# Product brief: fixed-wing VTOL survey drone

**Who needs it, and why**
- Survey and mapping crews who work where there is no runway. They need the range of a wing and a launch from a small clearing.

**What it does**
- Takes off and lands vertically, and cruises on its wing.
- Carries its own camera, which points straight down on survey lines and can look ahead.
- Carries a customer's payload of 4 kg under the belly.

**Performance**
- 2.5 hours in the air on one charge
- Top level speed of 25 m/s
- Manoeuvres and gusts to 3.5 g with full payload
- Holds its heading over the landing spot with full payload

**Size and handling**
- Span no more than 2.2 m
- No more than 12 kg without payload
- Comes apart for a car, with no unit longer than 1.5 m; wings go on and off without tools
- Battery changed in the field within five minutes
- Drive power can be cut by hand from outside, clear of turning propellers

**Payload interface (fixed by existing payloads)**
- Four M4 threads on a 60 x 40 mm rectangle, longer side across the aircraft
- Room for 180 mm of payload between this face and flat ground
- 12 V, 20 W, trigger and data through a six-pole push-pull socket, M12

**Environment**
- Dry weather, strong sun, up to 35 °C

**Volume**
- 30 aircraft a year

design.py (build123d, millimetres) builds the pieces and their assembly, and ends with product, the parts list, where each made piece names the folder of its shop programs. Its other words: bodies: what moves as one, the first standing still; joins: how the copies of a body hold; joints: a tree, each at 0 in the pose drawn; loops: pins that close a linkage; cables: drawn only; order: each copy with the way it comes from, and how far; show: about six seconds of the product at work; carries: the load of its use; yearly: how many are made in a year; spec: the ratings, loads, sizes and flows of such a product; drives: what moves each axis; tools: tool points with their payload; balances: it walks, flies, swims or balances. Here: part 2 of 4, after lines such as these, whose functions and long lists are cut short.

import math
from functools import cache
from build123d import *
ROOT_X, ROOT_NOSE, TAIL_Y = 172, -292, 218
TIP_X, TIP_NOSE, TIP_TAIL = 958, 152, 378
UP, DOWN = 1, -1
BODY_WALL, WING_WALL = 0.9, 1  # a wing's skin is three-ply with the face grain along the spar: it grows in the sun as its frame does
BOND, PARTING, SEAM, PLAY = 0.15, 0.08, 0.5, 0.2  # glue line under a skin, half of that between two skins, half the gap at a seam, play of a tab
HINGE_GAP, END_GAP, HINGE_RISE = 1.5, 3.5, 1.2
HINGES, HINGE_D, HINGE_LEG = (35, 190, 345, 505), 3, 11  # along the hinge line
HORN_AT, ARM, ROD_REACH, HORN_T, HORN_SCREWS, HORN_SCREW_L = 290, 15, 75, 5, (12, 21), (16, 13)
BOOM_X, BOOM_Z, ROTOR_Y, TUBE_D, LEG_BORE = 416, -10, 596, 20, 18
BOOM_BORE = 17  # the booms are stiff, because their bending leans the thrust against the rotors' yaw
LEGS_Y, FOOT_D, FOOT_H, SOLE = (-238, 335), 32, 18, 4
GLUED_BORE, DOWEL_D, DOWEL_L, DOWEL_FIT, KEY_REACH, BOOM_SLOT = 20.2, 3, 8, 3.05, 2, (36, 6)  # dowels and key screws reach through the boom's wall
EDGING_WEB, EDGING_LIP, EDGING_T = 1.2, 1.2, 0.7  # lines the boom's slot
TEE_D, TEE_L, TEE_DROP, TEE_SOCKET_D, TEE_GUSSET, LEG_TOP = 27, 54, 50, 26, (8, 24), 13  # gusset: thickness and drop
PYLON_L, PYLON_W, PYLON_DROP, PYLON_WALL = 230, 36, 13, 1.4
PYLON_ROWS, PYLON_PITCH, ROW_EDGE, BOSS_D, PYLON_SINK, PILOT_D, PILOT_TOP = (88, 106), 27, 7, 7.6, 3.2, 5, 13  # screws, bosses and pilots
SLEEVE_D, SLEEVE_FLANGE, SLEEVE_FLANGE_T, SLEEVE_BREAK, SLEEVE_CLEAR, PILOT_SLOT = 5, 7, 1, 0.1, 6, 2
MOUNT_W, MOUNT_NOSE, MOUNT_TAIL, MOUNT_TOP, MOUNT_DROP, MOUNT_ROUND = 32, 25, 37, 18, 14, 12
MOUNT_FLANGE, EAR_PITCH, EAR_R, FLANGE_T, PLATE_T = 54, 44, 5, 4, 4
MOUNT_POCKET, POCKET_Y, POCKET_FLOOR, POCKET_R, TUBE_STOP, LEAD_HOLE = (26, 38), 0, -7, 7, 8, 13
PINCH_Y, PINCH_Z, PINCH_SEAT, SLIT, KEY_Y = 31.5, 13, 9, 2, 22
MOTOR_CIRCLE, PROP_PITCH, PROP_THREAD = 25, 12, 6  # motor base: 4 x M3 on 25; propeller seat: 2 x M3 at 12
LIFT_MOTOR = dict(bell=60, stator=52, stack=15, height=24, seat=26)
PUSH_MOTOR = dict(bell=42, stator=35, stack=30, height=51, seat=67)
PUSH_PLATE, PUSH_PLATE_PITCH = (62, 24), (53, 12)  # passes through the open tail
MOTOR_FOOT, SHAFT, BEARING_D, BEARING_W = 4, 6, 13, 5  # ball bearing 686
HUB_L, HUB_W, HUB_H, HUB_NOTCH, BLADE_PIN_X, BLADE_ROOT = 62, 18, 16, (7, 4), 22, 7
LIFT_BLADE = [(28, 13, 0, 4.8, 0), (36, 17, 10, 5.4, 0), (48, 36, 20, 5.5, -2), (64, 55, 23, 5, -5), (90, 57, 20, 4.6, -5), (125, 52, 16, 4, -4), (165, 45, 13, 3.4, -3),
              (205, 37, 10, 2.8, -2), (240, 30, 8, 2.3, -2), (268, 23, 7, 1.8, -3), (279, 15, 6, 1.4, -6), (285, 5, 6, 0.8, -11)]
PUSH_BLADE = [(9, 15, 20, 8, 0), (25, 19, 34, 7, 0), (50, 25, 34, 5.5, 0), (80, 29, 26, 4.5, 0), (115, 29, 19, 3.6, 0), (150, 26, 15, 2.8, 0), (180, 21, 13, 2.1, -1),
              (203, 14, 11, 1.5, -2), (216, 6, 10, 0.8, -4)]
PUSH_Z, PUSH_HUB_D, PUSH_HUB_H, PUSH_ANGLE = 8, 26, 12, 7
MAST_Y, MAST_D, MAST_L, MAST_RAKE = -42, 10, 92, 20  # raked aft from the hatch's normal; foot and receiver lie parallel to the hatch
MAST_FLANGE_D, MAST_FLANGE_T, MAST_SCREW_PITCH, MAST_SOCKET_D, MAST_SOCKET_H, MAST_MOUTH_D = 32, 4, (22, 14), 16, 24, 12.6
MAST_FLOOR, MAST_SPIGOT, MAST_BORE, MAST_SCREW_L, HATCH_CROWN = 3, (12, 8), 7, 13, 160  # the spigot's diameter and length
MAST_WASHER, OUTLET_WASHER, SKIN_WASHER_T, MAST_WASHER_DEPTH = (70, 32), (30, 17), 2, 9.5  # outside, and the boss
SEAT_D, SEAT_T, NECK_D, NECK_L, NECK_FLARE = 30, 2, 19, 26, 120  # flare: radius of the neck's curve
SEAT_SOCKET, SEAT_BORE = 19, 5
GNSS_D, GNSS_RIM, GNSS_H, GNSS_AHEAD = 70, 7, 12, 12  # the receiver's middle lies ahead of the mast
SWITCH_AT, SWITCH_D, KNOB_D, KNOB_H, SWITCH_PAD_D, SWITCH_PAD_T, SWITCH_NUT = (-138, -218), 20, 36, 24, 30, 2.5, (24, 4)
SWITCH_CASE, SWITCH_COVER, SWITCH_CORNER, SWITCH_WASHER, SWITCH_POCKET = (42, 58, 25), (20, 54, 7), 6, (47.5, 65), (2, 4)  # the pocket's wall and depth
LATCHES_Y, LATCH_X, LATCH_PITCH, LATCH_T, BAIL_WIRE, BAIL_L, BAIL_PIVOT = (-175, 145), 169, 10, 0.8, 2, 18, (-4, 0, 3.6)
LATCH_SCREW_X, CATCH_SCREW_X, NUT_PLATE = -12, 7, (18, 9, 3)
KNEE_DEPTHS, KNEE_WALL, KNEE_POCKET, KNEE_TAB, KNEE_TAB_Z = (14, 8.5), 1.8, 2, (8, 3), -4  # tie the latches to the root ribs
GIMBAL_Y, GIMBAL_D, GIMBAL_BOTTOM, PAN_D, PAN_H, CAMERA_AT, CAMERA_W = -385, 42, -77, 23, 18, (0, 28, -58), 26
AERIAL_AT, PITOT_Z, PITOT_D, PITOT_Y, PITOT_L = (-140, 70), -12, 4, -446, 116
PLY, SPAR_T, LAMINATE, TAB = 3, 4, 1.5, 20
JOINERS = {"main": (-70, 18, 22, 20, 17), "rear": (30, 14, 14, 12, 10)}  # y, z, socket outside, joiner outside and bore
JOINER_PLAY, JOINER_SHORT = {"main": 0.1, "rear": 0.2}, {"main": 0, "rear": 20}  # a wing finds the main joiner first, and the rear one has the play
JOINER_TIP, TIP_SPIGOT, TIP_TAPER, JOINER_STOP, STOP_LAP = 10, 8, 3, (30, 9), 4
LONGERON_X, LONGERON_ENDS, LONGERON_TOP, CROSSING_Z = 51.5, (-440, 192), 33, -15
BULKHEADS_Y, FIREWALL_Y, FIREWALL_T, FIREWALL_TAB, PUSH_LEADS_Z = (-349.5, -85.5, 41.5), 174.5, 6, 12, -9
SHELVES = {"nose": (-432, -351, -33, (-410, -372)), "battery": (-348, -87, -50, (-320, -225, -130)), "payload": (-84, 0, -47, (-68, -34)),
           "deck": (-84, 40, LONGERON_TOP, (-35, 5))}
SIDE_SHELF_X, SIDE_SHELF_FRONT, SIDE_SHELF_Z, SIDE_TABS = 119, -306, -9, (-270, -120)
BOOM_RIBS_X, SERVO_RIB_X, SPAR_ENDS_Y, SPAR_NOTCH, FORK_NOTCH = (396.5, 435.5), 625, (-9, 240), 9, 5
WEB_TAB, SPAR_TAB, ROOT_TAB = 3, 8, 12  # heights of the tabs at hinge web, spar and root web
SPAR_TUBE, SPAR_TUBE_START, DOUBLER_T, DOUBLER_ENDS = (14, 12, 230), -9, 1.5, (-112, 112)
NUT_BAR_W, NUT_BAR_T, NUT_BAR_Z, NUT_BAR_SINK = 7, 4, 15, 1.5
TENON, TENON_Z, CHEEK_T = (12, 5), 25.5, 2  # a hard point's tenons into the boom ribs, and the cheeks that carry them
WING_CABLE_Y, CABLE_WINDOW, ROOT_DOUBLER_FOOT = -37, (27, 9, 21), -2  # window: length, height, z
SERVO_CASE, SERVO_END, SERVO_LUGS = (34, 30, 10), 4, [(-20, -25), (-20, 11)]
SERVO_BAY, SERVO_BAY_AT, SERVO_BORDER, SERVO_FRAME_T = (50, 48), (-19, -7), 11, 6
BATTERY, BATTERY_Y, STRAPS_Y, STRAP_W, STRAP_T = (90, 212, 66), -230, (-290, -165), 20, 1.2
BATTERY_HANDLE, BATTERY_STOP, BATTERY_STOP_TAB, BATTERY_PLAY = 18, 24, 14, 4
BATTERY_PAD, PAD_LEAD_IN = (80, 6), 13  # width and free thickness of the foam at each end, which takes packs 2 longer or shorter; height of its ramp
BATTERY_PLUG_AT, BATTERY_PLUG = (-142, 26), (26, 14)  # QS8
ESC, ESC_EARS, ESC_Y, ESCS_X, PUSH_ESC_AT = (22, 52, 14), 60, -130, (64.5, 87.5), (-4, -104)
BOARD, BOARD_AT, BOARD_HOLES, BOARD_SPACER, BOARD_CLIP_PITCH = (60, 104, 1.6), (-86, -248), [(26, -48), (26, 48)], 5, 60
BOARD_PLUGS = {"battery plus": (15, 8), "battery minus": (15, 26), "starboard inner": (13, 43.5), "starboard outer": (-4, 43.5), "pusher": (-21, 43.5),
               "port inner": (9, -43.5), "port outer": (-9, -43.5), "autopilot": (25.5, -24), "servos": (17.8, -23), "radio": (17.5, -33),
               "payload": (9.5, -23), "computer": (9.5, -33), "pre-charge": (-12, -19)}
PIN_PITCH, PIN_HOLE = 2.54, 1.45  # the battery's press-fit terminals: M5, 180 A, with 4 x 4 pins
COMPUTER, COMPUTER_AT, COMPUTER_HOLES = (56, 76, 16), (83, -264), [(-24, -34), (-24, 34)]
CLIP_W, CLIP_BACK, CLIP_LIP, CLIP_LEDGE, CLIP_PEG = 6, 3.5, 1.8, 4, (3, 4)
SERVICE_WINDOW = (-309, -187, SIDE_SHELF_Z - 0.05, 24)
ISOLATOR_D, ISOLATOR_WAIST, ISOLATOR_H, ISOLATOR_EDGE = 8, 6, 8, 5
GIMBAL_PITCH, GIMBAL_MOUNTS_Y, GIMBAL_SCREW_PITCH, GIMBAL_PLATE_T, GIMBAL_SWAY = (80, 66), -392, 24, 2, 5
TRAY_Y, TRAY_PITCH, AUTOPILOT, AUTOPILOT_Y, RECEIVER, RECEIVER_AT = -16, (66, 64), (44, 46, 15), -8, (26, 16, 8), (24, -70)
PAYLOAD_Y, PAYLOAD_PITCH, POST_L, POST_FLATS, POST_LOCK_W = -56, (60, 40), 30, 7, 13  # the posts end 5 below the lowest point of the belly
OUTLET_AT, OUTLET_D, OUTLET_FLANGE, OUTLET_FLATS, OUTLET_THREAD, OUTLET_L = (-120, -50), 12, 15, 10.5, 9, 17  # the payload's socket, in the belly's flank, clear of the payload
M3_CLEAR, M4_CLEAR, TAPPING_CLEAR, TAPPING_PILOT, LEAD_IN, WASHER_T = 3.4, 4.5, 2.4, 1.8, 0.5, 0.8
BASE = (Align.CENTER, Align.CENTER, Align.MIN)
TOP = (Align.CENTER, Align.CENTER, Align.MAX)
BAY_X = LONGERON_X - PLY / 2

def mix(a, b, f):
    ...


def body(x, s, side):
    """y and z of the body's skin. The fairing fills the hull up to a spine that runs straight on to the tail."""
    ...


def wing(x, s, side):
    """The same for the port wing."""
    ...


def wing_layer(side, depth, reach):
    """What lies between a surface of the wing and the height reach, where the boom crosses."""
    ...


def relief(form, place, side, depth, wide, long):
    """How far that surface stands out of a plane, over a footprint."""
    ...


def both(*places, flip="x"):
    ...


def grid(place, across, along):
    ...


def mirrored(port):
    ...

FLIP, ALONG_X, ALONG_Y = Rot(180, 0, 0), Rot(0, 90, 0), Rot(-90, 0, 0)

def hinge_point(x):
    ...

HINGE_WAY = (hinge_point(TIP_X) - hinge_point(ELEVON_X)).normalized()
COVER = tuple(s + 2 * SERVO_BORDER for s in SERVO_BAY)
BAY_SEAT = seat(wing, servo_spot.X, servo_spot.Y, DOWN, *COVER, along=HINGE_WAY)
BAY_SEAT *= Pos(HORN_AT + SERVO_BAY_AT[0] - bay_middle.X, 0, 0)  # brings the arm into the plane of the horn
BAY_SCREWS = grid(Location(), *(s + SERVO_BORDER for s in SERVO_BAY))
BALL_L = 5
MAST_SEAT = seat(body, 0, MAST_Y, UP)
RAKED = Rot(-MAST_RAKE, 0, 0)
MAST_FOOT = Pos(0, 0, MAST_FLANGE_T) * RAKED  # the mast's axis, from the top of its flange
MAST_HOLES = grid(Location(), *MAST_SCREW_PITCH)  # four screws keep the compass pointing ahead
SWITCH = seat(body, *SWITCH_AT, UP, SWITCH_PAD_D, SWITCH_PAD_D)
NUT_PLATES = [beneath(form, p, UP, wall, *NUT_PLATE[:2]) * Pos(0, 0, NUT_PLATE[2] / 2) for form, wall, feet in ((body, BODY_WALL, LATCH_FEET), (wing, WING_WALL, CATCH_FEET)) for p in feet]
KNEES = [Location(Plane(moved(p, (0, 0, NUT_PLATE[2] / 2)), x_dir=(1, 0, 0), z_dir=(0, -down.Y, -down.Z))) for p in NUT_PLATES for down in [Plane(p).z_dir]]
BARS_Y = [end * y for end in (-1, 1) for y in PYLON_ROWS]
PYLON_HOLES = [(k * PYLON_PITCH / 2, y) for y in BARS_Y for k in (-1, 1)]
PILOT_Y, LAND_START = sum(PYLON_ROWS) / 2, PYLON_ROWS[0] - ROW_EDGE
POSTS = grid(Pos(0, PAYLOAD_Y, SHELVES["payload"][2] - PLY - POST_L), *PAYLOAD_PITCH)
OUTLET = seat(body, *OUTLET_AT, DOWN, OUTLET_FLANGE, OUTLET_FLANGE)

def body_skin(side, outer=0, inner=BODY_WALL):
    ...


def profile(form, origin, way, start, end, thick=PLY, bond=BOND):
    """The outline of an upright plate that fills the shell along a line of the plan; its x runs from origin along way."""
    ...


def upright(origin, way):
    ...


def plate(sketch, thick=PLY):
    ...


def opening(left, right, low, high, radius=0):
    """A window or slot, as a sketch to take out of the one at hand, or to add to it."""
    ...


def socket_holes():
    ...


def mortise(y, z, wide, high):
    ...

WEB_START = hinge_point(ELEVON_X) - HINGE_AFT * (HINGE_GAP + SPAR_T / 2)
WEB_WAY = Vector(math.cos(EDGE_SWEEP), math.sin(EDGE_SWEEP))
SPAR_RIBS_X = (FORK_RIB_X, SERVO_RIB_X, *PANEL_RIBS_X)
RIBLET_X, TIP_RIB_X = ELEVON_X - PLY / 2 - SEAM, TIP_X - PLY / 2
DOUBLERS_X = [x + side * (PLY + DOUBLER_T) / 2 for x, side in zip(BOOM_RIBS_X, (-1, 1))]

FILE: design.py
@cache
def make_hinge_web():
    along_web = lambda x: (x - WEB_START.X) / WEB_WAY.X
    start, slot = along_web(RIBLET_X + PLY / 2 + SPAR_T / 2 * WEB_WAY.Y), (PLY + SPAR_T * WEB_WAY.Y) / WEB_WAY.X + PLAY
    with BuildSketch() as web:
        add(profile(wing, tuple(WEB_START)[:2], tuple(WEB_WAY)[:2], start, along_web(TIP_X - 1), SPAR_T))
        with Locations((start, WEB_START.Z)):
            Rectangle(2 * PLY, WEB_TAB)
        add([mortise(along_web(x), hinge_point(x).Z, slot, WEB_TAB) for x in (BOOM_RIBS_X[1], *SPAR_RIBS_X, TIP_RIB_X)], mode=Mode.SUBTRACT)
        with Locations(*((x * HINGE_WAY.dot(WEB_WAY), WEB_START.Z + x * HINGE_WAY.Z) for x in HINGES)):
            Circle(HINGE_D / 2, mode=Mode.SUBTRACT)
    return plate(web.sketch, SPAR_T)


BATTERY_STOPS = [upright((0, BATTERY_Y + end * (BATTERY[1] / 2 + BATTERY_PLAY + PLY / 2), SHELVES["battery"][2] + BATTERY_STOP / 2), (1, 0)) for end in (-1, 1)]
BATTERY_PADS = [Pos(0, BATTERY_Y, SHELVES["battery"][2]) * Rot(0, 0, turn) * Pos(0, -BATTERY[1] / 2 - BATTERY_PLAY, 0) for turn in (0, 180)]
PAD_SECTION = [(0, 0), (BATTERY_PAD[1], 0), (BATTERY_PAD[1], BATTERY_STOP - 2), (-PLY, BATTERY_STOP - 2 + PAD_LEAD_IN), (-PLY, BATTERY_STOP), (0, BATTERY_STOP)]


@cache
def make_battery_pad():  # hooks over its stop, so that the pack meets only foam
    with BuildPart() as pad:
        with BuildSketch(Plane.YZ):
            Polygon(*PAD_SECTION, align=None)
        extrude(amount=BATTERY_PAD[0] / 2, both=True)
    return pad.part


@cache
def make_battery_stop():
    with BuildSketch() as stop:
        Rectangle(2 * BAY_X, BATTERY_STOP)
        Rectangle(2 * (BAY_X + PLY), BATTERY_STOP_TAB)
    return plate(stop.sketch)


def tab_slot(y, top, long=TAB):
    return opening(y - (long + PLAY) / 2, y + (long + PLAY) / 2, top - PLY - 0.05, top + 0.05)


@cache
def make_longeron():
    (y, z), (wide, high) = BATTERY_PLUG_AT, BATTERY_PLUG
    with BuildSketch() as longeron:
        add(profile(body, (LONGERON_X, 0), (0, 1), *LONGERON_ENDS))
        add(opening(LONGERON_ENDS[0] - 1, BULKHEADS_Y[2] - 10, LONGERON_TOP, 100), mode=Mode.SUBTRACT)
        add(opening(y - wide / 2 - 9, y + wide / 2 + 9, z - high / 2, z + high / 2 + 9, 6))  # lug round the battery socket
        add([socket_holes(),
             *(opening(y - (PLY + PLAY) / 2, y + (PLY + PLAY) / 2, -100, CROSSING_Z) for y in BULKHEADS_Y),
             *(tab_slot(y, top) for _, _, top, tabs in SHELVES.values() for y in tabs), *(tab_slot(y, SIDE_SHELF_Z) for y in SIDE_TABS),
             opening(FIREWALL_Y - FIREWALL_T / 2 - 0.05, FIREWALL_Y + FIREWALL_T / 2 + 0.05, -(FIREWALL_TAB + PLAY) / 2, (FIREWALL_TAB + PLAY) / 2),
             opening(y - (wide + PLAY) / 2, y + (wide + PLAY) / 2, z - (high + PLAY) / 2, z + (high + PLAY) / 2),
             *(mortise(p.position.Y, p.position.Z, PLY + PLAY, BATTERY_STOP_TAB) for p in BATTERY_STOPS), opening(*SERVICE_WINDOW, 5),
             *(opening(*w, 7) for w in [(-400, -325, -7, 23), (-172, -126, -4, 11), (-116, -96, -2, 24), (-245, -140, -42, -22), (-113, -93, -45, -29),
                                        (-74, 26, -36, 0), (56, 135, -16, 14)])],
            mode=Mode.SUBTRACT)
    return plate(longeron.sketch)


def bulkhead(y, reach, windows, notch=None):
    with BuildSketch() as frame:
        add(profile(body, (0, y), (1, 0), -reach, reach))
        if notch:  # passes under the hatch
            add(opening(-notch[0], notch[0], notch[1], 100), mode=Mode.SUBTRACT)
        for side in (-1, 1):
            add([opening(side * LONGERON_X - (PLY + PLAY) / 2, side * LONGERON_X + (PLY + PLAY) / 2, CROSSING_Z, 100),
                 opening(side * windows[1][0], side * windows[1][1], *windows[1][2:], 6)], mode=Mode.SUBTRACT)
        add(opening(-42, 42, *windows[0], 10), mode=Mode.SUBTRACT)
    return plate(frame.sketch)


@cache
def make_front_bulkhead():
    return bulkhead(BULKHEADS_Y[0], 98, [(-42, 14), (60, 86, -10, 10)], (100, 22))


@cache
def make_main_bulkhead():
    return bulkhead(BULKHEADS_Y[1], ROOT_X - PLY, [(-36, 18), (58, 150, -7, 19)], (122, 30))


@cache
def make_rear_bulkhead():
    return bulkhead(BULKHEADS_Y[2], ROOT_X - PLY, [(-34, 28), (60, 148, -7, 14)])


@cache
def make_firewall():
    with BuildSketch() as wall:
        add(outline := profile(body, (0, FIREWALL_Y), (1, 0), -BAY_X, BAY_X, FIREWALL_T))
        add(opening(-BAY_X, BAY_X, 0, 100) - Pos(0, -0.1) * outline, mode=Mode.SUBTRACT)  # eased under the fairing
        Rectangle(2 * (BAY_X + PLY), FIREWALL_TAB)
        with Locations((0, PUSH_Z)):
            Circle(MOTOR_CIRCLE / 2 + 3.5, mode=Mode.SUBTRACT)  # clears the motor's screws
            with GridLocations(*PUSH_PLATE_PITCH, 2, 2):
                Circle(M3_CLEAR / 2, mode=Mode.SUBTRACT)
        with Locations((-40, 1), (40, 1)):
            Circle(5, mode=Mode.SUBTRACT)  # cooling air
        add(opening(-9, 9, PUSH_LEADS_Z - 4, 0, 3), mode=Mode.SUBTRACT)
    return plate(wall.sketch, FIREWALL_T)


def shelf(name, holes=(), cuts=(), extras=()):
    front, back, _, tabs = SHELVES[name]
    with BuildSketch() as sheet:
        with Locations((0, (front + back) / 2)):
            Rectangle(2 * BAY_X, back - front)
        with Locations(*((0, y) for y in tabs)):
            Rectangle(2 * (BAY_X + PLY), TAB)
        for extra in extras:
            add(extra)
        for cut in cuts:
            add(cut, mode=Mode.SUBTRACT)
        for places, d in holes:
            with Locations(*(tuple(p.position)[:2] for p in places)):
                Circle(d / 2, mode=Mode.SUBTRACT)
    return plate(sheet.sketch)


GIMBAL_ISOLATORS = grid(Pos(0, GIMBAL_MOUNTS_Y, SHELVES["nose"][2]), *GIMBAL_PITCH)
GIMBAL_TOP = Pos(0, GIMBAL_Y, SHELVES["nose"][2] + ISOLATOR_H)
TRAY_ISOLATORS = grid(Pos(0, TRAY_Y, LONGERON_TOP), *TRAY_PITCH)
TRAY_TOP = LONGERON_TOP + ISOLATOR_H + LAMINATE
ESCS = [*both(*(Pos(x, ESC_Y, SIDE_SHELF_Z) for x in ESCS_X)), Pos(*PUSH_ESC_AT, SHELVES["battery"][2]) * Rot(0, 0, 90)]
ESC_HOLES = [p * Pos(0, end * ESC_EARS / 2, 0) for p in ESCS for end in (-1, 1)]
BOARD_FEET, COMPUTER_FEET = ([Pos(*at, SIDE_SHELF_Z) * Pos(hole) for hole in holes] for at, holes in ((BOARD_AT, BOARD_HOLES), (COMPUTER_AT, COMPUTER_HOLES)))
BOARD_CLIPS = [Pos(*BOARD_AT, SIDE_SHELF_Z) * Rot(0, 0, 180) * Pos(BOARD[0] / 2, k * BOARD_CLIP_PITCH / 2, 0) for k in (-1, 1)]
COMPUTER_CLIPS = [Pos(*COMPUTER_AT, SIDE_SHELF_Z) * Pos(COMPUTER[0] / 2, y, 0) for _, y in COMPUTER_HOLES]
BOARD_PEG, COMPUTER_PEG = Pos(-CLIP_LEDGE / 2, 0, 0), Pos(CLIP_BACK / 2, 0, 0)
FLANGE = 1.5


@cache
def make_nose_shelf():
    return shelf("nose", [(GIMBAL_ISOLATORS, M3_CLEAR), ([GIMBAL_TOP], GIMBAL_D + GIMBAL_SWAY)], extras=[opening(-20, 20, PITOT_Y - 14, PITOT_Y + 30, 5)])


@cache
def make_battery_tray():
    notches = [opening(side * BATTERY[0] / 2, side * 60, y - STRAP_W / 2 - 1, y + STRAP_W / 2 + 1) for side in (-1, 1) for y in STRAPS_Y]
    return shelf("battery", [(ESC_HOLES[-2:], M3_CLEAR)], [*notches, *(opening(-30, 30, a, b, 10) for a, b in ((-336, -306), (-272, -183), (-149, -125)))])


@cache
def make_payload_plate():
    return shelf("payload", [(POSTS, M4_CLEAR)])


@cache
def make_post_lock():  # keeps two posts from turning with a payload's screws
    with BuildSketch() as strip:
        SlotCenterToCenter(PAYLOAD_PITCH[1], POST_LOCK_W, rotation=90)
        with GridLocations(0, PAYLOAD_PITCH[1], 1, 2):
            RegularPolygon((POST_FLATS + PLAY) / 2, 6, major_radius=False, rotation=30, mode=Mode.SUBTRACT)
    return plate(strip.sketch, DOUBLER_T)


@cache
def make_deck():
    return shelf("deck", [(TRAY_ISOLATORS, M3_CLEAR)], [opening(-23, 23, -48, 31, 8)])


def side_shelf(side, holes, pegs, *windows):
    front, back = SIDE_SHELF_FRONT, BULKHEADS_Y[1] - PLY / 2
    with BuildSketch() as sheet:
        add([opening(side * (BAY_X + PLY), side * SIDE_SHELF_X, front, back), *(opening(side * BAY_X, side * SIDE_SHELF_X, y - TAB / 2, y + TAB / 2) for y in SIDE_TABS)])
        with Locations(*(tuple(p.position)[:2] for p in holes)):
            Circle(M3_CLEAR / 2, mode=Mode.SUBTRACT)
        with Locations(*(tuple(p.position)[:2] for p in pegs)):
            Rectangle(*(s + PLAY for s in CLIP_PEG), mode=Mode.SUBTRACT)
        add([opening(side * a, side * b, *ends, 6) for a, b, *ends in windows], mode=Mode.SUBTRACT)
    return plate(sheet.sketch)


@cache
def make_port_shelf():
    return side_shelf(1, ESC_HOLES[:4] + COMPUTER_FEET, [p * COMPUTER_PEG for p in COMPUTER_CLIPS], (70, 102, -288, -240), (64, 108, -218, -174))


@cache
def make_starboard_shelf():  # the pusher's supply dives through its rear window
    return side_shelf(-1, ESC_HOLES[4:8] + BOARD_FEET, [p * BOARD_PEG for p in BOARD_CLIPS], (70, 104, -290, -206), (99.5, 114.5, -156, -130))


def edge_clip(rise, thick, peg):
    """Takes the edge of a plate that lies so far over the shelf; the origin is under that edge, and x points outboard."""
    roof = rise + thick + 0.1
    ledge = [(0.1, rise), (LEAD_IN - CLIP_LEDGE, rise), (-CLIP_LEDGE, rise - LEAD_IN), (-CLIP_LEDGE, 0)] if rise else [(0.1, 0)]
    with BuildPart() as clip:
        with BuildSketch(Plane.XZ):
            Polygon((CLIP_BACK, 0), (CLIP_BACK, roof + CLIP_LIP), (-CLIP_LIP, roof + CLIP_LIP), (-CLIP_LIP, roof + LEAD_IN), (LEAD_IN - CLIP_LIP, roof), (0.1, roof), *ledge, align=None)
        extrude(amount=CLIP_W / 2, both=True)
        with Locations(peg):
            Box(*CLIP_PEG, PLY, align=TOP)
    return clip.part


@cache
def make_board_clip():
    return edge_clip(BOARD_SPACER, BOARD[2], BOARD_PEG)


@cache
def make_computer_clip():
    return edge_clip(0, FLANGE, COMPUTER_PEG)


def damped_plate(across, along, thick, holes=()):
    with BuildSketch() as sheet:
        RectangleRounded(across + 2 * ISOLATOR_EDGE, along + 2 * ISOLATOR_EDGE, ISOLATOR_EDGE)
        with GridLocations(across, along, 2, 2):
            Circle(M3_CLEAR / 2, mode=Mode.SUBTRACT)
        for x, y, d in holes:
            with Locations((x, y)):
                Circle(d / 2, mode=Mode.SUBTRACT)
    return plate(sheet.sketch, thick)


GIMBAL_SCREWS = grid(Location(), GIMBAL_SCREW_PITCH, GIMBAL_SCREW_PITCH)


@cache
def make_gimbal_plate():
    aft = GIMBAL_Y - GIMBAL_MOUNTS_Y
    return damped_plate(*GIMBAL_PITCH, GIMBAL_PLATE_T, [(0, aft, 16), *((p.position.X, aft + p.position.Y, M3_CLEAR) for p in GIMBAL_SCREWS)])


@cache
def make_avionics_tray():
    return damped_plate(*TRAY_PITCH, LAMINATE)


@cache
def make_servo_frame():
    with BuildSketch() as frame:
        RectangleRounded(*COVER, 8)
        RectangleRounded(*SERVO_BAY, 5, mode=Mode.SUBTRACT)
        with Locations(*BAY_SCREWS):
            Circle(0.8, mode=Mode.SUBTRACT)
    return plate(frame.sketch, SERVO_FRAME_T)


@cache
def make_port_servo_cover():
    x, y = (-v for v in SERVO_BAY_AT)
    with BuildPart() as cover:
        with BuildSketch():
            RectangleRounded(*COVER, 8)
        extrude(amount=-LAMINATE)
        with BuildSketch():  # a rim that stiffens it, and locates it in the bay
            RectangleRounded(*(s - 1 for s in SERVO_BAY), 4.5)
            RectangleRounded(*(s - 1 - 2 * LAMINATE for s in SERVO_BAY), 4.5 - LAMINATE, mode=Mode.SUBTRACT)
        extrude(amount=SERVO_CASE[2] / 2)
        with BuildSketch():
            with Locations((x + HORN_T / 4, y)):
                SlotOverall(26, 4.5, rotation=90)  # for the arm
        extrude(amount=-LAMINATE, mode=Mode.SUBTRACT)
        for screw in BAY_SCREWS:  # pads that reach up to the curved skin
            with Locations(screw):
                Cylinder(3, -max(relief(wing, BAY_SEAT * FLIP * screw * FLIP, DOWN, 0, 6, 6)), align=BASE)
        with Locations(*BAY_SCREWS, *((x + u, y + v) for u, v in SERVO_LUGS)):
            Cylinder(TAPPING_CLEAR / 2, 4 * LAMINATE, mode=Mode.SUBTRACT)
    return cover.part


def make_starboard_servo_cover():
    return mirrored(make_port_servo_cover())


@cache
def make_latch_nut_plate():
    with BuildSketch() as sheet:
        RectangleRounded(*NUT_PLATE[:2], 3)
        with GridLocations(LATCH_PITCH, 0, 2, 1):
            Circle(2.5 / 2, mode=Mode.SUBTRACT)  # M2.5
    return plate(sheet.sketch, NUT_PLATE[2])


KNEE_NAMES = [f"{end} {part} knee" for part in ("latch", "catch") for end in ("Front", "Rear")]


@cache
def make_knee(k):
    """Holds a nut plate, and takes the latch's pull and tipping into the rib at the seam. The origin is under the plate."""
    out, depth = 1 if k < 2 else -1, KNEE_DEPTHS[k % 2]
    (long, wide), lean = NUT_PLATE[:2][::out], math.asin(-Plane(NUT_PLATES[k]).z_dir.X)
    face, far = ROOT_X - out * PLY - KNEES[k].position.X, -out * (long / 2 + KNEE_WALL)
    top = lambda x: KNEE_POCKET - x * math.tan(lean)
    with BuildPart() as knee:
        with BuildSketch(Plane.XZ):
            Polygon((far, top(far)), (far, top(far) - 2 * KNEE_POCKET), (face - out * PLY, -depth), (face, -depth), (face, top(face)), align=None)
        extrude(amount=wide / 2 + KNEE_WALL, both=True)
        with Locations((face, 0, KNEE_TAB_Z)):
            Box(2 * (PLY - PLAY), *KNEE_TAB)
        with Locations(Rot(0, math.degrees(lean), 0) * Rot(0, 0, 45 - 45 * out)):
            Box(NUT_PLATE[0] + 2 * PLAY, NUT_PLATE[1] + 2 * PLAY, 2 * KNEE_POCKET, align=BASE, mode=Mode.SUBTRACT)
            with GridLocations(LATCH_PITCH, 0, 2, 1):
                Cylinder(M3_CLEAR / 2, 2 * depth, align=TOP, mode=Mode.SUBTRACT)
    return knee.part


@cache
def make_power_board():
    with BuildPart() as board:
        with BuildSketch():
            RectangleRounded(*BOARD[:2], 3)
            with Locations(*BOARD_HOLES):
                Circle(1.6, mode=Mode.SUBTRACT)
            with Locations(BOARD_PLUGS["battery plus"], BOARD_PLUGS["battery minus"]), GridLocations(PIN_PITCH, PIN_PITCH, 4, 4):
                Circle(PIN_HOLE / 2, mode=Mode.SUBTRACT)
        extrude(amount=BOARD[2])
    return board.part


# ---------------------------------------------------------------- pylons, legs and motor mounts
NUT_BARS = [Pos(BOOM_X, y, NUT_BAR_Z) for y in BARS_Y]
BAR_HOLES = [Pos(k * PYLON_PITCH / 2, 0, 0) for k in (-1, 1)]
SLEEVE_L = NUT_BAR_Z - (BOOM_Z - PYLON_DROP + PYLON_SINK)


@cache
def make_nut_bar():
    """Passes through a hard point, both boom ribs and both doublers, so that no glue line carries the boom"""
    with BuildSketch() as bar:
        RectangleRounded(DOUBLERS_X[1] - DOUBLERS_X[0] + DOUBLER_T, NUT_BAR_W, LEAD_IN)
        with Locations(*BAR_HOLES):
            Circle(3 / 2, mode=Mode.SUBTRACT)  # M3
    return plate(bar.sketch, NUT_BAR_T)


@cache
def make_pylon_sleeve():
    """Stands between a screw's head and its nut bar, so that the screw clamps only metal"""
    r, flange, bore = SLEEVE_D / 2, SLEEVE_FLANGE / 2, M3_CLEAR / 2
    return turned((bore, 0), (flange, 0), (flange, SLEEVE_FLANGE_T), (r, SLEEVE_FLANGE_T), (r, SLEEVE_L - SLEEVE_BREAK), (r - SLEEVE_BREAK, SLEEVE_L), (bore, SLEEVE_L))

def hard_point(end):
    """Fills the bay between the boom ribs over a pylon's screws, and is tenoned into both. The rear one has a slot for its pilot"""
    wide, long, top = BOOM_RIBS_X[1] - BOOM_RIBS_X[0] - PLY - 0.1, 2 * (PILOT_Y - LAND_START) + 1, NUT_BAR_Z + NUT_BAR_SINK
    bars = [bar for bar in NUT_BARS if bar.position.Y * end > 0]
    with BuildPart() as block:
        with Locations((BOOM_X, end * PILOT_Y, 0)):
            Box(wide, long, TENON_Z + TENON[1] / 2, align=BASE)
            with Locations((0, 0, TENON_Z)):
                Box(wide + 2 * (PLY - PLAY), *TENON)
            with Locations((0, 0, top)):
                Box(wide - 2 * CHEEK_T, long, TENON_Z, align=BASE, mode=Mode.SUBTRACT)
        add(wing_layer(DOWN, WING_WALL + BOND, 60), mode=Mode.INTERSECT)
        with BuildSketch():
            with Locations(*((BOOM_X, bar.position.Y) for bar in bars)):
                RectangleRounded(14, NUT_BAR_W, 3)
                with Locations(*BAR_HOLES):
                    Circle(SLEEVE_CLEAR / 2)
            with Locations((BOOM_X, end * PILOT_Y)):
                SlotCenterToCenter(PILOT_SLOT, PILOT_D + PLAY, rotation=90) if end > 0 else Circle((PILOT_D + PLAY) / 2)
        extrude(amount=top, mode=Mode.SUBTRACT)
        extrude(Plane.YZ.offset(BOOM_X - PYLON_W) * socket_holes(), amount=2 * PYLON_W, mode=Mode.SUBTRACT)
        with Locations(*bars):
            Box(wide, NUT_BAR_W + PLAY, NUT_BAR_T + PLAY, align=BASE, mode=Mode.SUBTRACT)
    return block.part


@cache
def make_port_front_hard_point():
    return hard_point(-1)


@cache
def make_port_rear_hard_point():
    return hard_point(1)


def make_starboard_front_hard_point():
    return mirrored(make_port_front_hard_point())


def make_starboard_rear_hard_point():
    return mirrored(make_port_rear_hard_point())


def boom_bore(long):
    """A glued seat for the boom along y, with a lead-in at both ends."""
    r = GLUED_BORE / 2
    half = [(r, long / 2 - LEAD_IN), (r + 2 * LEAD_IN, long / 2 + LEAD_IN), (0, long / 2 + LEAD_IN)]
    return ALONG_Y * turned(*half, *((u, -z) for u, z in half[::-1]))


# Dowels point at the boom's axis; their origin is the inner end.
PYLON_DOWEL = Pos(BOOM_X, PILOT_Y, BOOM_Z) * Rot(0, -90, 0) * Pos(0, 0, TUBE_D / 2 - KEY_REACH)
TEE_DOWEL = FLIP * Pos(0, 0, TUBE_D / 2 - KEY_REACH)


@cache
def make_port_saddle():
    """The pylon: the boom is bonded in its two ends and dowelled in the rear one. Its bosses pass through the skin and bear on the hard points; its sleeves are bonded while screwed to the wing."""
    floor, side = BOOM_Z - PYLON_DROP, PYLON_W / 2 - PYLON_WALL
    with BuildPart() as saddle:
        with BuildSketch(Plane.XY.offset(floor)):
            with Locations((BOOM_X, 0)):
                RectangleRounded(PYLON_W, PYLON_L, 2)
        extrude(amount=40)
        extrude(Pos(BOOM_X, 0, floor + PYLON_WALL) * opening(-side, side, -LAND_START, LAND_START, 3), amount=40, mode=Mode.SUBTRACT)
        add(wing_layer(DOWN, -0.5, 60), mode=Mode.SUBTRACT)
        with Locations(*((BOOM_X + x, y, BOOM_Z + TUBE_D / 3) for x, y in PYLON_HOLES)):
            Cylinder(BOSS_D / 2, TUBE_D, align=BASE)
        add(wing_layer(DOWN, WING_WALL + BOND - 0.01, 60), mode=Mode.SUBTRACT)
        with Locations(*((BOOM_X, end * PILOT_Y, PILOT_TOP - 1) for end in (-1, 1))):
            Cylinder(PILOT_D / 2, PILOT_TOP, align=TOP)
            Cone(PILOT_D / 2, PILOT_D / 2 - 1, 1, align=BASE)
        add(Pos(BOOM_X, 0, BOOM_Z) * boom_bore(PYLON_L), mode=Mode.SUBTRACT)
        with Locations(*((BOOM_X + x, y, floor) for x, y in PYLON_HOLES)):
            Cylinder((SLEEVE_D + PLAY) / 2, 40, align=BASE, mode=Mode.SUBTRACT)
            Cylinder((SLEEVE_FLANGE + PLAY) / 2, PYLON_SINK + SLEEVE_FLANGE_T, align=BASE, mode=Mode.SUBTRACT)
        with Locations(PYLON_DOWEL):
            Cylinder(DOWEL_FIT / 2, PYLON_W, align=BASE, mode=Mode.SUBTRACT)
    return saddle.part


def make_starboard_saddle():
    return mirrored(make_port_saddle())


@cache
def make_leg_tee():
    """Bonded to boom and leg. A dowel, which the leg then covers, sets it square."""
    thick, drop = TEE_GUSSET
    with BuildPart() as tee:
        Cylinder(TEE_D / 2, TEE_L, rotation=(90, 0, 0))
        chamfer(tee.edges().filter_by(GeomType.CIRCLE), 1)
        Cylinder(TEE_SOCKET_D / 2, TEE_DROP, align=TOP)
        with BuildSketch(Plane.YZ):
            half = [(TEE_L / 2 - 2, 0), (TEE_L / 2 - 2, -TEE_D / 2 - 3), (TEE_SOCKET_D / 2 - 2, -drop)]
            Polygon(*half, *((-y, z) for y, z in half[::-1]), align=None)
        extrude(amount=thick / 2, both=True)
        add(boom_bore(TEE_L), mode=Mode.SUBTRACT)
        with Locations((0, 0, -LEG_TOP)):
            Cylinder(GLUED_BORE / 2, TEE_DROP, align=TOP, mode=Mode.SUBTRACT)
        with Locations((0, 0, -TEE_DROP)):
            Cone(GLUED_BORE / 2 + LEAD_IN, GLUED_BORE / 2, LEAD_IN, align=BASE, mode=Mode.SUBTRACT)
        with Locations(TEE_DOWEL):
            Cylinder(DOWEL_FIT / 2, DOWEL_L, align=BASE, mode=Mode.SUBTRACT)
    return tee.part


@cache
def make_joiner_tip(name):  # leads a joiner into its socket
    *_, d, bore = JOINERS[name]
    r, spigot, hollow = (d - PLAY) / 2, (bore - PLAY) / 2, d / 2 - TIP_TAPER - 1.2
    return turned((hollow, -TIP_SPIGOT), (spigot - LEAD_IN, -TIP_SPIGOT), (spigot, LEAD_IN - TIP_SPIGOT), (spigot, 0), (r, 0), (d / 2 - TIP_TAPER, JOINER_TIP), (hollow, JOINER_TIP))


@cache
def make_socket_plug():  # stops the rear joiner
    r, long = JOINERS["rear"][3] / 2, JOINER_SHORT["rear"]
    return turned((0, 0), (r - LEAD_IN, 0), (r, LEAD_IN), (r, long), (r - 1.2, long), (r - 1.2, 2), (0, 2))


def hull_outline():
    with BuildSketch() as outline:
        with Locations((0, MOUNT_W / 2 - MOUNT_NOSE)):
            Circle(MOUNT_W / 2)
            Rectangle(MOUNT_W, MOUNT_TAIL + MOUNT_NOSE - MOUNT_W / 2, align=(Align.CENTER, Align.MIN))
    return outline.sketch


def mount_outline():
    """The square flange, and the hull behind it."""
    half, side = MOUNT_FLANGE / 2, MOUNT_W / 2
    corners = [(half, -half, EAR_R), (half, half, EAR_R), (side, half, 4.5), (side, MOUNT_TAIL, 0)]
    corners += [(-x, y, r) for x, y, r in reversed(corners)]
    with BuildSketch() as top:
        Polygon(*(c[:2] for c in corners), align=None)
        for x, y, radius in corners:
            if radius:
                fillet(top.vertices().sort_by_distance((x, y, 0))[0], radius)
    return top.sketch


EARS = grid(Location(), EAR_PITCH, EAR_PITCH)
MOTOR_HOLES = grid(Location(), *[MOTOR_CIRCLE / math.sqrt(2)] * 2)
PINCH_SCREW = Pos(PINCH_SEAT, PINCH_Y, PINCH_Z) * ALONG_X
KEY_SCREW = Pos(0, KEY_Y, -MOUNT_DROP) * FLIP  # its tip stands in a hole of the boom, which sets the motor upright
MOUNT_BORE = TUBE_D + 0.05


@cache
def make_motor_mount():
    """The origin is where the motor's axis meets the boom's; the boom comes from +y."""
    with BuildPart() as mount:
        extrude(Pos(0, 0, -MOUNT_DROP) * hull_outline(), amount=MOUNT_DROP + MOUNT_TOP)
        fillet([e for e in mount.edges().group_by(Axis.Z)[0] if e.center().Y < MOUNT_TAIL - 1], MOUNT_ROUND)
        extrude(Pos(0, 0, MOUNT_TOP - FLANGE_T) * mount_outline(), amount=FLANGE_T)
        with BuildSketch(Plane.XY.offset(POCKET_FLOOR)):  # room for the leads and the motor's screws
            with Locations((0, POCKET_Y)):
                RectangleRounded(*MOUNT_POCKET, POCKET_R)
        extrude(amount=MOUNT_TOP - POCKET_FLOOR, mode=Mode.SUBTRACT)
        with Locations(Pos(0, TUBE_STOP, 0) * ALONG_Y):
            Cylinder(MOUNT_BORE / 2, MOUNT_TAIL, align=BASE, mode=Mode.SUBTRACT)
            Cylinder(LEAD_HOLE / 2, 2 * MOUNT_NOSE, align=TOP, mode=Mode.SUBTRACT)
        with Locations(Pos(0, MOUNT_TAIL, 0) * ALONG_Y):
            Cone(MOUNT_BORE / 2, MOUNT_BORE / 2 + LEAD_IN, LEAD_IN, align=TOP, mode=Mode.SUBTRACT)
        with Locations((0, MOUNT_TAIL / 2, TUBE_D / 2 - 1)):
            Box(SLIT, MOUNT_TAIL, MOUNT_TOP, align=BASE, mode=Mode.SUBTRACT)
        with Locations(KEY_SCREW):
            Cylinder(3 / 2, MOUNT_DROP, align=TOP, mode=Mode.SUBTRACT)  # M3
        with Locations(PINCH_SCREW):
            Cylinder(3, MOUNT_W, align=BASE, mode=Mode.SUBTRACT)
            Cylinder(M3_CLEAR / 2, PINCH_SEAT, align=TOP, mode=Mode.SUBTRACT)
            Cylinder(3 / 2, MOUNT_W, align=TOP, mode=Mode.SUBTRACT)  # M3
        with Locations(*EARS):
            Cylinder(M3_CLEAR / 2, MOUNT_TOP, align=BASE, mode=Mode.SUBTRACT)
    return mount.part


@cache
def make_motor_plate():
    with BuildSketch() as sheet:
        RectangleRounded(MOUNT_FLANGE, MOUNT_FLANGE, EAR_R)
        Circle(6, mode=Mode.SUBTRACT)  # under the shaft's end
        with Locations(*MOTOR_HOLES):
            Circle(M3_CLEAR / 2, mode=Mode.SUBTRACT)
        with Locations(*EARS):
            Circle(3 / 2, mode=Mode.SUBTRACT)  # M3
        with PolarLocations(19, 4):
            SlotOverall(20, 10, rotation=90, mode=Mode.SUBTRACT)
    return plate(sheet.sketch, PLATE_T)


@cache
def make_pusher_plate():  # comes out astern with its motor
    with BuildSketch() as sheet:
        RectangleRounded(*PUSH_PLATE, EAR_R)
        Circle(6, mode=Mode.SUBTRACT)
        with Locations(*MOTOR_HOLES, *grid(Location(), *PUSH_PLATE_PITCH)):
            Circle(M3_CLEAR / 2, mode=Mode.SUBTRACT)
    return plate(sheet.sketch, PLATE_T)


# ---------------------------------------------------------------- mast
def turned(*points):
    """A round piece about z from its half section."""
    with BuildPart() as piece:
        with BuildSketch(Plane.XZ):
            Polygon(*points, align=None)
        revolve(axis=Axis.Z)
    return piece.part


MAST_FIT = MAST_D + PLAY


@cache
def make_mast_base():
    """Sits on the hatch's crown, with a spigot through it; the mast is bonded in its raked socket. The origin is on the skin."""
    spigot, long = MAST_SPIGOT
    with BuildPart() as base:
        with BuildSketch(Plane.XY.offset(MAST_FLANGE_T)):
            Circle(MAST_FLANGE_D / 2)
        extrude(amount=-2 * MAST_FLANGE_T)
        chamfer(base.edges().group_by(Axis.Z)[-1], LEAD_IN)
        with Locations(MAST_FOOT * Pos(0, 0, -MAST_FLANGE_T)):
            Cone(MAST_SOCKET_D / 2, MAST_MOUTH_D / 2, MAST_SOCKET_H + MAST_FLANGE_T, align=BASE)
        with Locations((0, 0, -HATCH_CROWN)):
            Cylinder(HATCH_CROWN, 2 * MAST_FLANGE_D, rotation=(90, 0, 0), mode=Mode.SUBTRACT)
        with Locations((0, 0, -long)):
            Cylinder(spigot / 2, long + 1, align=BASE)
        chamfer(base.edges().group_by(Axis.Z)[0], LEAD_IN)
        with Locations((0, 0, MAST_FLANGE_T + 1)):
            Cylinder(MAST_BORE / 2, 2 * long, align=TOP, mode=Mode.SUBTRACT)
        add(MAST_FOOT * mast_socket(MAST_FLOOR, MAST_SOCKET_H, MAST_BORE - 1), mode=Mode.SUBTRACT)
        with Locations(*MAST_HOLES):
            Cylinder(TAPPING_CLEAR / 2, 2 * MAST_FLANGE_T, mode=Mode.SUBTRACT)
    return base.part


def mast_socket(floor, mouth, bore):
    """The room for the mast along z, with a lead-in, and the way for its cable from z = 0."""
    r, ease = MAST_FIT / 2, 0.3
    return turned((0, -1), (bore / 2, -1), (bore / 2, floor), (r, floor), (r, mouth - ease), (r + 2 * ease, mouth + ease), (0, mouth + ease))


@cache
def make_receiver_seat():
    """A slim neck that flares from the mast into the receiver's plate. The origin is where the mast's axis meets the plate's top."""
    with BuildPart() as neck:
        with BuildSketch(Plane.XZ):
            with BuildLine():
                Polyline((NECK_D / 2, SEAT_T), (0, SEAT_T), (0, -NECK_L), (MAST_MOUTH_D / 2, -NECK_L))
                RadiusArc((MAST_MOUTH_D / 2, -NECK_L), (NECK_D / 2, SEAT_T), NECK_FLARE)
            make_face()
        revolve(axis=Axis.Z)
    with BuildPart() as holder:
        add(RAKED * neck.part)
        split(bisect_by=Plane.XY.offset(-SEAT_T / 2), keep=Keep.BOTTOM)
        with BuildSketch():
            with Locations((0, -GNSS_AHEAD)):
                Circle(SEAT_D / 2)
            Circle(NECK_D / 2 + 0.5)
        extrude(amount=-SEAT_T)
        add(RAKED * FLIP * Pos(0, 0, -1) * mast_socket(NECK_L - SEAT_SOCKET + 1, NECK_L + 1, SEAT_BORE), mode=Mode.SUBTRACT)
    return holder.part


def mast_bores():
    with BuildSketch(mode=Mode.PRIVATE) as bores:
        Circle(MAST_SPIGOT[0] / 2 + 0.25)
        with Locations(*MAST_HOLES):
            Circle(TAPPING_PILOT / 2)
    return bores.sketch


WASHER_DEPTHS = (BODY_WALL + BOND, BODY_WALL + BOND + SKIN_WASHER_T)


def flat_depth(place, side, wide, long):
    return round(0.1 - min(relief(body, place, side, WASHER_DEPTHS[1], wide, long)), 1)


OUTLET_NUT_DEPTH, SWITCH_DEPTH = flat_depth(OUTLET, DOWN, OUTLET_WASHER[1], OUTLET_WASHER[1]), flat_depth(SWITCH, UP, *SWITCH_CASE[:2])


def skin_washer(place, side, outline, depth, flat, bore):
    """Bonded inside the skin: it spreads a hand's force, and has a flat so far under the skin"""
    with BuildPart() as washer:
        add(place.inverse() * body_skin(side, *WASHER_DEPTHS))
        extrude(outline, amount=15, both=True, mode=Mode.INTERSECT)
        extrude(Pos(0, 0, -depth) * flat, until=Until.NEXT)
        extrude(bore, amount=-2 * depth, mode=Mode.SUBTRACT)
    return washer.part


def outlet_section(play=0.0):
    with BuildSketch(mode=Mode.PRIVATE) as section:
        Circle((OUTLET_D + play) / 2)
        Rectangle(OUTLET_FLATS + play, 2 * OUTLET_D, mode=Mode.INTERSECT)
    return section.sketch


@cache
def make_mast_washer():
    return skin_washer(MAST_SEAT, UP, Circle(MAST_WASHER[0] / 2), MAST_WASHER_DEPTH, Circle(MAST_WASHER[1] / 2), mast_bores())


@cache
def make_socket_washer():  # its hole has flats, which keep the payload's socket from turning
    return skin_washer(OUTLET, DOWN, Circle(OUTLET_WASHER[0] / 2), OUTLET_NUT_DEPTH, Circle(OUTLET_WASHER[1] / 2), outlet_section(2 * PLAY))


@cache
def make_switch_washer():
    """Its pocket takes the switch's case, and with it the hand's torque."""
    pocket = [s + 2 * PLAY for s in SWITCH_CASE[:2]]
    outside = RectangleRounded(*(s + 2 * SWITCH_POCKET[0] for s in pocket), SWITCH_CORNER + SWITCH_POCKET[0])
    blank = skin_washer(SWITCH, UP, RectangleRounded(*SWITCH_WASHER, SWITCH_CORNER + SWITCH_POCKET[0]), SWITCH_DEPTH + SWITCH_POCKET[1], outside, Circle(SWITCH_D / 2 + 0.25))
    with BuildPart() as washer:
        add(blank)
        with BuildSketch(Plane.XY.offset(-SWITCH_DEPTH)):
            RectangleRounded(*pocket, SWITCH_CORNER)
        extrude(amount=-SWITCH_POCKET[1], mode=Mode.SUBTRACT)
        chamfer(washer.faces().sort_by(Axis.Z)[0].inner_wires()[0].edges(), LEAD_IN)
    return washer.part


@cache
def make_switch_pad():  # gives the nut a flat on the curved skin
    with BuildPart() as pad:
        with BuildSketch(Plane.XY.offset(SWITCH_PAD_T)):
            Circle(SWITCH_PAD_D / 2)
            Circle(SWITCH_D / 2 + 0.25, mode=Mode.SUBTRACT)
        extrude(amount=-SWITCH_PAD_T - 2)
        add(SWITCH.inverse() * body_skin(UP, -BOND, WASHER_DEPTHS[1]), mode=Mode.SUBTRACT)
    return pad.part


# ---------------------------------------------------------------- bought: tubes, motors, propellers
@cache
def make_tube(d, bore, long):
    """Along z from 0; also spacers, washers and bearings."""
    with BuildPart() as tube:
        with BuildSketch():
            Circle(d / 2)
            Circle(bore / 2, mode=Mode.SUBTRACT)
        extrude(amount=long)
    return tube.part


BOOM_L = 2 * (ROTOR_Y - TUBE_STOP)


@cache
def make_boom_tube():
    """One tube from motor to motor, its holes drilled in one setting; the origin is at the pylon's middle."""
    with BuildPart() as tube:
        add(ALONG_Y * Pos(0, 0, -BOOM_L / 2) * make_tube(TUBE_D, BOOM_BORE, BOOM_L))
        with Locations(*((0, y, 0) for y in (*LEGS_Y, KEY_Y - ROTOR_Y, ROTOR_Y - KEY_Y))):
            Cylinder(DOWEL_FIT / 2, TUBE_D, align=TOP, mode=Mode.SUBTRACT)
        with Locations(Pos(0, PILOT_Y, 0) * ALONG_X):
            Cylinder(DOWEL_FIT / 2, 2 * TUBE_D, mode=Mode.SUBTRACT)
        with BuildSketch():
            with Locations((0, WING_CABLE_Y)):
                SlotOverall(*BOOM_SLOT, rotation=90)  # for the motor leads
        extrude(amount=TUBE_D, mode=Mode.SUBTRACT)
    return tube.part


@cache
def make_slot_edging():
    """A rubber channel that covers the cut carbon and grips the six motor leads; the origin is on the boom's axis."""
    long = 2 * BOOM_SLOT[0]
    slot = lambda grow: SlotOverall(*(s + 2 * grow for s in BOOM_SLOT), rotation=90)
    with BuildPart() as edging:
        with BuildSketch():
            slot(EDGING_LIP)
        extrude(amount=TUBE_D)
        add(ALONG_Y * Pos(0, 0, -long / 2) * make_tube(TUBE_D, BOOM_BORE, long), mode=Mode.SUBTRACT)
        with BuildSketch():
            slot(0)
        extrude(amount=TUBE_D)
        with BuildSketch():
            slot(-EDGING_WEB)
        extrude(amount=TUBE_D, mode=Mode.SUBTRACT)
        add(ALONG_Y * Pos(0, 0, -long / 2) * make_tube(TUBE_D + 2 * EDGING_T, BOOM_BORE - 2 * EDGING_T, long), mode=Mode.INTERSECT)
    return edging.part


@cache
def make_foot():
    r = TUBE_D / 2
    return turned((0, 0), (FOOT_D / 2, 0), (FOOT_D / 2, SOLE - 1), (r + 2.5, 2 * SOLE), (r + 2, FOOT_H), (r - 0.25, FOOT_H), (r - 0.25, SOLE), (0, SOLE))


def bearing_heights(height, **_):
    return 2, height - 4.5 - BEARING_W


def motor_base(bell, height, **_):
    with BuildPart() as base:
        with BuildSketch():
            Circle(bell / 2 - 2)
            with PolarLocations(bell / 4 + 3.5, 4):
                SlotOverall(bell / 4, bell / 9, rotation=90, mode=Mode.SUBTRACT)
        extrude(amount=MOTOR_FOOT)
        Cylinder(BEARING_D / 2 + 2, height - 4.5, align=BASE)  # bearing tube
        Cylinder(BEARING_D / 2 - 1, height, align=BASE, mode=Mode.SUBTRACT)
        for z in (2 + BEARING_W - 10, height - 4.5 - BEARING_W):
            with Locations((0, 0, z)):
                Cylinder(BEARING_D / 2, 10, align=BASE, mode=Mode.SUBTRACT)
        with Locations(*MOTOR_HOLES):
            Cylinder(3 / 2, MOTOR_FOOT, align=BASE, mode=Mode.SUBTRACT)  # M3
    return base.part


def motor_stator(stator, stack, height, teeth, **_):
    low, high = MOTOR_FOOT + 0.5, height - 2.5
    with BuildPart() as core:
        with Locations((0, 0, (low + high) / 2)):
            Cylinder(stator / 2, stack)  # laminations
            Cylinder(stator / 2 - 1.5, high - low)  # coils
            Cylinder(BEARING_D / 2 + 2, height, mode=Mode.SUBTRACT)
            with PolarLocations(stator * 0.45, teeth):
                Box(stator * 0.28, 1.2, height, mode=Mode.SUBTRACT)
        with Locations((0, 0, height - 4.5)):
            Cylinder(11, 5, align=BASE, mode=Mode.SUBTRACT)
    return core.part


def motor_bell(bell, stator, height, seat, poles, **_):
    with BuildPart() as rotor:
        with BuildSketch(Plane.XY.offset(MOTOR_FOOT + 1.5)):  # steel ring, lined with magnets
            Circle(bell / 2)
            Circle(stator / 2 + 0.3, mode=Mode.SUBTRACT)
            with PolarLocations(stator / 2, poles):
                Rectangle(4.2, 1.4, mode=Mode.SUBTRACT)
        extrude(amount=height - MOTOR_FOOT - 3.5)
        with BuildSketch(Plane.XY.offset(height - 2)):  # rim and five pairs of spokes
            Circle(bell / 2)
            Circle(stator / 2 + 0.3, mode=Mode.SUBTRACT)
            with PolarLocations(stator / 4 + 2, 5):
                with GridLocations(0, 4.6, 1, 2):
                    Rectangle(stator / 2 - 2, 2)
        extrude(amount=2)
        chamfer(rotor.edges().group_by(Axis.Z)[-1].sort_by(SortBy.LENGTH)[-1], 0.8)
        with Locations((0, 0, height - 4)):
            Cylinder(10, seat - height + 4, align=BASE)  # propeller seat
        with Locations((0, 0, 0.5)):
            Cylinder(SHAFT / 2, height, align=BASE)
            Cylinder(SHAFT / 2 + 1.2, 1.4, align=BASE)  # retaining collar
    return rotor.part


@cache
def make_lift_base():
    return motor_base(**LIFT_MOTOR)


@cache
def make_lift_stator():
    return motor_stator(teeth=18, **LIFT_MOTOR)


PROP_HOLES = [Pos(k * PROP_PITCH / 2, 0, 0) for k in (-1, 1)]


@cache
def make_lift_bell():
    with BuildPart() as rotor:
        add(motor_bell(poles=22, **LIFT_MOTOR))
        with Locations((0, 0, LIFT_MOTOR["seat"])):
            Cylinder(2, 4, align=BASE)  # pilot
            with Locations(*PROP_HOLES):
                Cylinder(3 / 2, PROP_THREAD, align=TOP, mode=Mode.SUBTRACT)  # M3
    return rotor.part


@cache
def make_pusher_base():
    return motor_base(**PUSH_MOTOR)


@cache
def make_pusher_stator():
    return motor_stator(teeth=12, **PUSH_MOTOR)


PUSH_STUD = 25


@cache
def make_pusher_bell():
    with BuildPart() as rotor:
        add(motor_bell(poles=14, **PUSH_MOTOR))
        with Locations((0, 0, PUSH_MOTOR["seat"])):
            Cylinder(8 / 2, PUSH_STUD, align=BASE)  # M8
    return rotor.part


def blade(rows, hand=1):
    """Lies along +x and, with hand 1, lifts toward +z as it turns anticlockwise."""
    shape = [(0.5, 0), (0.35, 0.5), (0.1, 0.62), (-0.2, 0.42), (-0.5, 0), (-0.2, -0.2), (0.1, -0.36), (0.35, -0.38)]
    sections = []
    for k in range(25):
        radius = mix(rows[0][0], rows[-1][0], k / 24)
        a, b = next((a, b) for a, b in zip(rows, rows[1:]) if radius <= b[0])
        _, chord, pitch, thick, lead = (mix(u, v, (radius - a[0]) / (b[0] - a[0])) for u, v in zip(a, b))
        c, s = math.cos(math.radians(pitch)), math.sin(math.radians(pitch))
        points = [Vector(radius, hand * (lead + u * chord * c - v * thick * s), u * chord * s + v * thick * c) for u, v in shape]
        sections.append(Wire([Edge.make_spline(points, periodic=True, parameters=list(range(len(shape) + 1)))]))
    return Solid.make_loft(sections)


@cache
def make_lift_blade(hand):
    with BuildPart() as vane:
        with BuildSketch(Plane.XY.offset(-BLADE_ROOT / 2)):
            with Locations((BLADE_PIN_X + 2, 0)):
                SlotOverall(20, 16)
        extrude(amount=BLADE_ROOT)
        add(blade(LIFT_BLADE, hand))
        with Locations((BLADE_PIN_X, 0, 0)):
            Cylinder(2.02, HUB_H, mode=Mode.SUBTRACT)
    return vane.part


HUB_SINK = 1.5


@cache
def make_lift_hub():
    with BuildPart() as hub:
        with BuildSketch():
            SlotOverall(HUB_L, HUB_W)
        extrude(amount=HUB_H)
        chamfer(hub.edges().group_by(Axis.Z)[-1], 1.5)
        with Locations(*((k * (BLADE_PIN_X + 6), 0, HUB_H / 2) for k in (-1, 1))):
            Box(30, HUB_W, BLADE_ROOT + 0.1, mode=Mode.SUBTRACT)
        with Locations((BLADE_PIN_X, 0, 0), (-BLADE_PIN_X, 0, 0)):
            Cylinder(2, HUB_H, align=BASE)  # the blades fold about these bolts
            with Locations((0, 0, HUB_H)):
                Cylinder(3.5, 1.5, align=BASE)
        Cylinder(2.03, 6, align=BASE, mode=Mode.SUBTRACT)
        with BuildSketch(Plane.XZ):  # notch over the lower cheek
            with Locations((0, (HUB_H - BLADE_ROOT) / 2)):
                Trapezoid(*HUB_NOTCH, 55, align=(Align.CENTER, Align.MIN))
        extrude(amount=HUB_W, both=True, mode=Mode.SUBTRACT)
        with Locations(*(p * Pos(0, 0, HUB_H) for p in PROP_HOLES)):
            CounterBoreHole(1.6, 3.1, HUB_SINK)
    return hub.part


@cache
def make_pusher_propeller():
    with BuildPart() as propeller:
        Cylinder(PUSH_HUB_D / 2, PUSH_HUB_H)
        add([Rot(0, 0, angle) * blade(PUSH_BLADE) for angle in (0, 180)])
        Cylinder(4.03, PUSH_HUB_H, mode=Mode.SUBTRACT)
    return propeller.part


# ---------------------------------------------------------------- bought: servos, linkages, latches
@cache
def make_servo_case():
    """The output turns about x; the case lies on its side."""
    long, wide, thick = SERVO_CASE
    with BuildPart() as case:
        with BuildSketch(Plane.YZ.offset(-SERVO_END)):
            with Locations((SERVO_BAY_AT[1], 0)):
                RectangleRounded(wide, thick, 1.5)
        extrude(amount=-long)
        for flip in (-1, 1):  # two lugs on each face, so that it serves both wings
            with BuildSketch(Plane.XY.offset(flip * thick / 2)):
                with Locations(*SERVO_LUGS):
                    RectangleRounded(8, 7, 2)
                    Circle(2 / 2, mode=Mode.SUBTRACT)  # M2
            extrude(amount=-flip * 3)
        with Locations(Pos(-SERVO_END, 0, 0) * ALONG_X):
            Cylinder(2.55, 5, align=TOP, mode=Mode.SUBTRACT)
    return case.part


@cache
def make_servo_output():
    with BuildPart() as output:
        with BuildSketch(Plane.YZ):
            Circle(4)
            with Locations((0, -ARM / 2)):
                SlotCenterToCenter(ARM, 5.5, rotation=90)
            with Locations((0, -ARM)):
                Circle(2 / 2, mode=Mode.SUBTRACT)  # M2
        extrude(amount=HORN_T / 2)
        with Locations(ALONG_X):
            Cylinder(2.5, SERVO_END + 4.9, align=TOP)
    return output.part


@cache
def make_link_ball():
    with BuildPart() as ball:
        Sphere(2.4)
        Cylinder(1.6, BALL_L)
        Cylinder(1.03, BALL_L + 1, mode=Mode.SUBTRACT)
    return ball.part


LINK_L, LINK_THREAD, ROD_L = 16, 10, 60


@cache
def make_link_socket():
    with BuildPart() as socket:
        Cylinder(3.75, 2.6, rotation=(0, 90, 0))
        with Locations((0, 0, 3.2)):
            Cylinder(2.2, LINK_L - 3.2, align=BASE)
        Sphere(2.44, mode=Mode.SUBTRACT)
        with Locations((0, 0, LINK_L)):
            Cylinder(2.5 / 2, LINK_THREAD, align=TOP, mode=Mode.SUBTRACT)  # M2.5
    return socket.part


def hinge_leaf(way, knuckles, pin):
    with BuildPart() as leaf:
        with Locations(Pos(0, way * HINGE_GAP, 0) * Rot(-90 * way, 0, 0)):
            Cylinder(HINGE_D / 2 - 0.04, HINGE_LEG - HINGE_GAP, align=BASE)
        for x in knuckles:
            with BuildSketch(Plane.YZ.offset(x - 0.4)):
                Circle(1.3)
                with Locations((way, 0)):
                    Rectangle(2, 1.2)
                if not pin:
                    Circle(0.55, mode=Mode.SUBTRACT)
            extrude(amount=0.8)
        if pin:
            Cylinder(0.5, 2.4, rotation=(0, 90, 0))
    return leaf.part


@cache
def make_hinge_fork():
    return hinge_leaf(-1, (-0.88, 0.88), True)


@cache
def make_hinge_tongue():
    return hinge_leaf(1, (0,), False)


LEVER_PIVOT, LEVER_TOP, LEVER_W, LEVER_L, BAIL_W = 5, 8.5, 9.4, 25, 14.4
EYE, BAIL_NUT = (3.2, 4.4, 4.4), (4, 2)
LATCH_END, SAFETY_W, SAFETY_T, SAFETY_BARB = -21, 4, 0.4, 0.7


@cache
def make_latch_base():
    wide = LEVER_W - 2 * LATCH_T - 0.3
    with BuildPart() as base:
        with BuildSketch(Plane.XZ):
            Polygon((LATCH_END, 0), (2.4, 0), (2.4, LEVER_PIVOT), (-2.4, LEVER_PIVOT), (-2.4, LATCH_T), (LATCH_END, LATCH_T), align=None)
            with Locations((0, LEVER_PIVOT)):
                Circle(2.4)
        extrude(amount=wide / 2, both=True)
        with Locations((0, 0, LATCH_T)):
            Box(6, wide - 2 * LATCH_T, LEVER_TOP, align=BASE, mode=Mode.SUBTRACT)
        with Locations(*((LATCH_SCREW_X + k * LATCH_PITCH / 2, 0, 0) for k in (-1, 1))):
            Cylinder(1.35, 2 * LATCH_T, align=BASE, mode=Mode.SUBTRACT)
        with Locations((0, 0, LEVER_PIVOT)):
            Cylinder(1, LEVER_W + 1, rotation=(90, 0, 0))
        with BuildSketch(Plane.XZ):  # safety catch: a spring tongue that snaps through the lever
            with Locations((LATCH_END, 0)):
                Polygon((0, 0), (SAFETY_T, 0), (SAFETY_T, LEVER_TOP + 2), (0, LEVER_TOP + 2), (-SAFETY_BARB, LEVER_TOP + 0.1), (0, LEVER_TOP + 0.1), align=None)
        extrude(amount=SAFETY_W / 2, both=True)
    return base.part


@cache
def make_latch_lever():
    with BuildPart() as lever:
        with BuildSketch(Plane.XZ):
            Polygon((0, 1.5), (3, 3.5), (3, 7), (1.5, LEVER_TOP), (-LEVER_L, LEVER_TOP), (-LEVER_L, LEVER_TOP - LATCH_T), (-6, 1.5), align=None)
            with Locations((0, LEVER_PIVOT)):
                Circle(1.04, mode=Mode.SUBTRACT)
            with Locations((BAIL_PIVOT[0], BAIL_PIVOT[2])):
                Circle(BAIL_WIRE / 2 + 0.05, mode=Mode.SUBTRACT)
        extrude(amount=LEVER_W / 2, both=True)
        with Locations((0, 0, LEVER_TOP - LATCH_T)):
            Box(3 * LEVER_L, LEVER_W - 2 * LATCH_T, LEVER_TOP, align=TOP, mode=Mode.SUBTRACT)
        extrude(Pos(0, 0, LEVER_TOP) * opening(LATCH_END - 0.05, BAIL_PIVOT[0], -2.7, 2.7, 0.6), amount=-2, mode=Mode.SUBTRACT)  # over the screws
    return lever.part


@cache
def make_latch_eye():
    """Swivels in the lever's wall; a leg of the bail slides in it."""
    with BuildPart() as eye:
        Box(*EYE)
        with Locations(ALONG_Y):
            Cylinder(BAIL_WIRE / 2, (BAIL_W - LEVER_W) / 2 + LATCH_T, align=TOP)
        Cylinder(BAIL_WIRE / 2 + 0.05, EYE[0], rotation=(0, 90, 0), mode=Mode.SUBTRACT)
    return eye.part
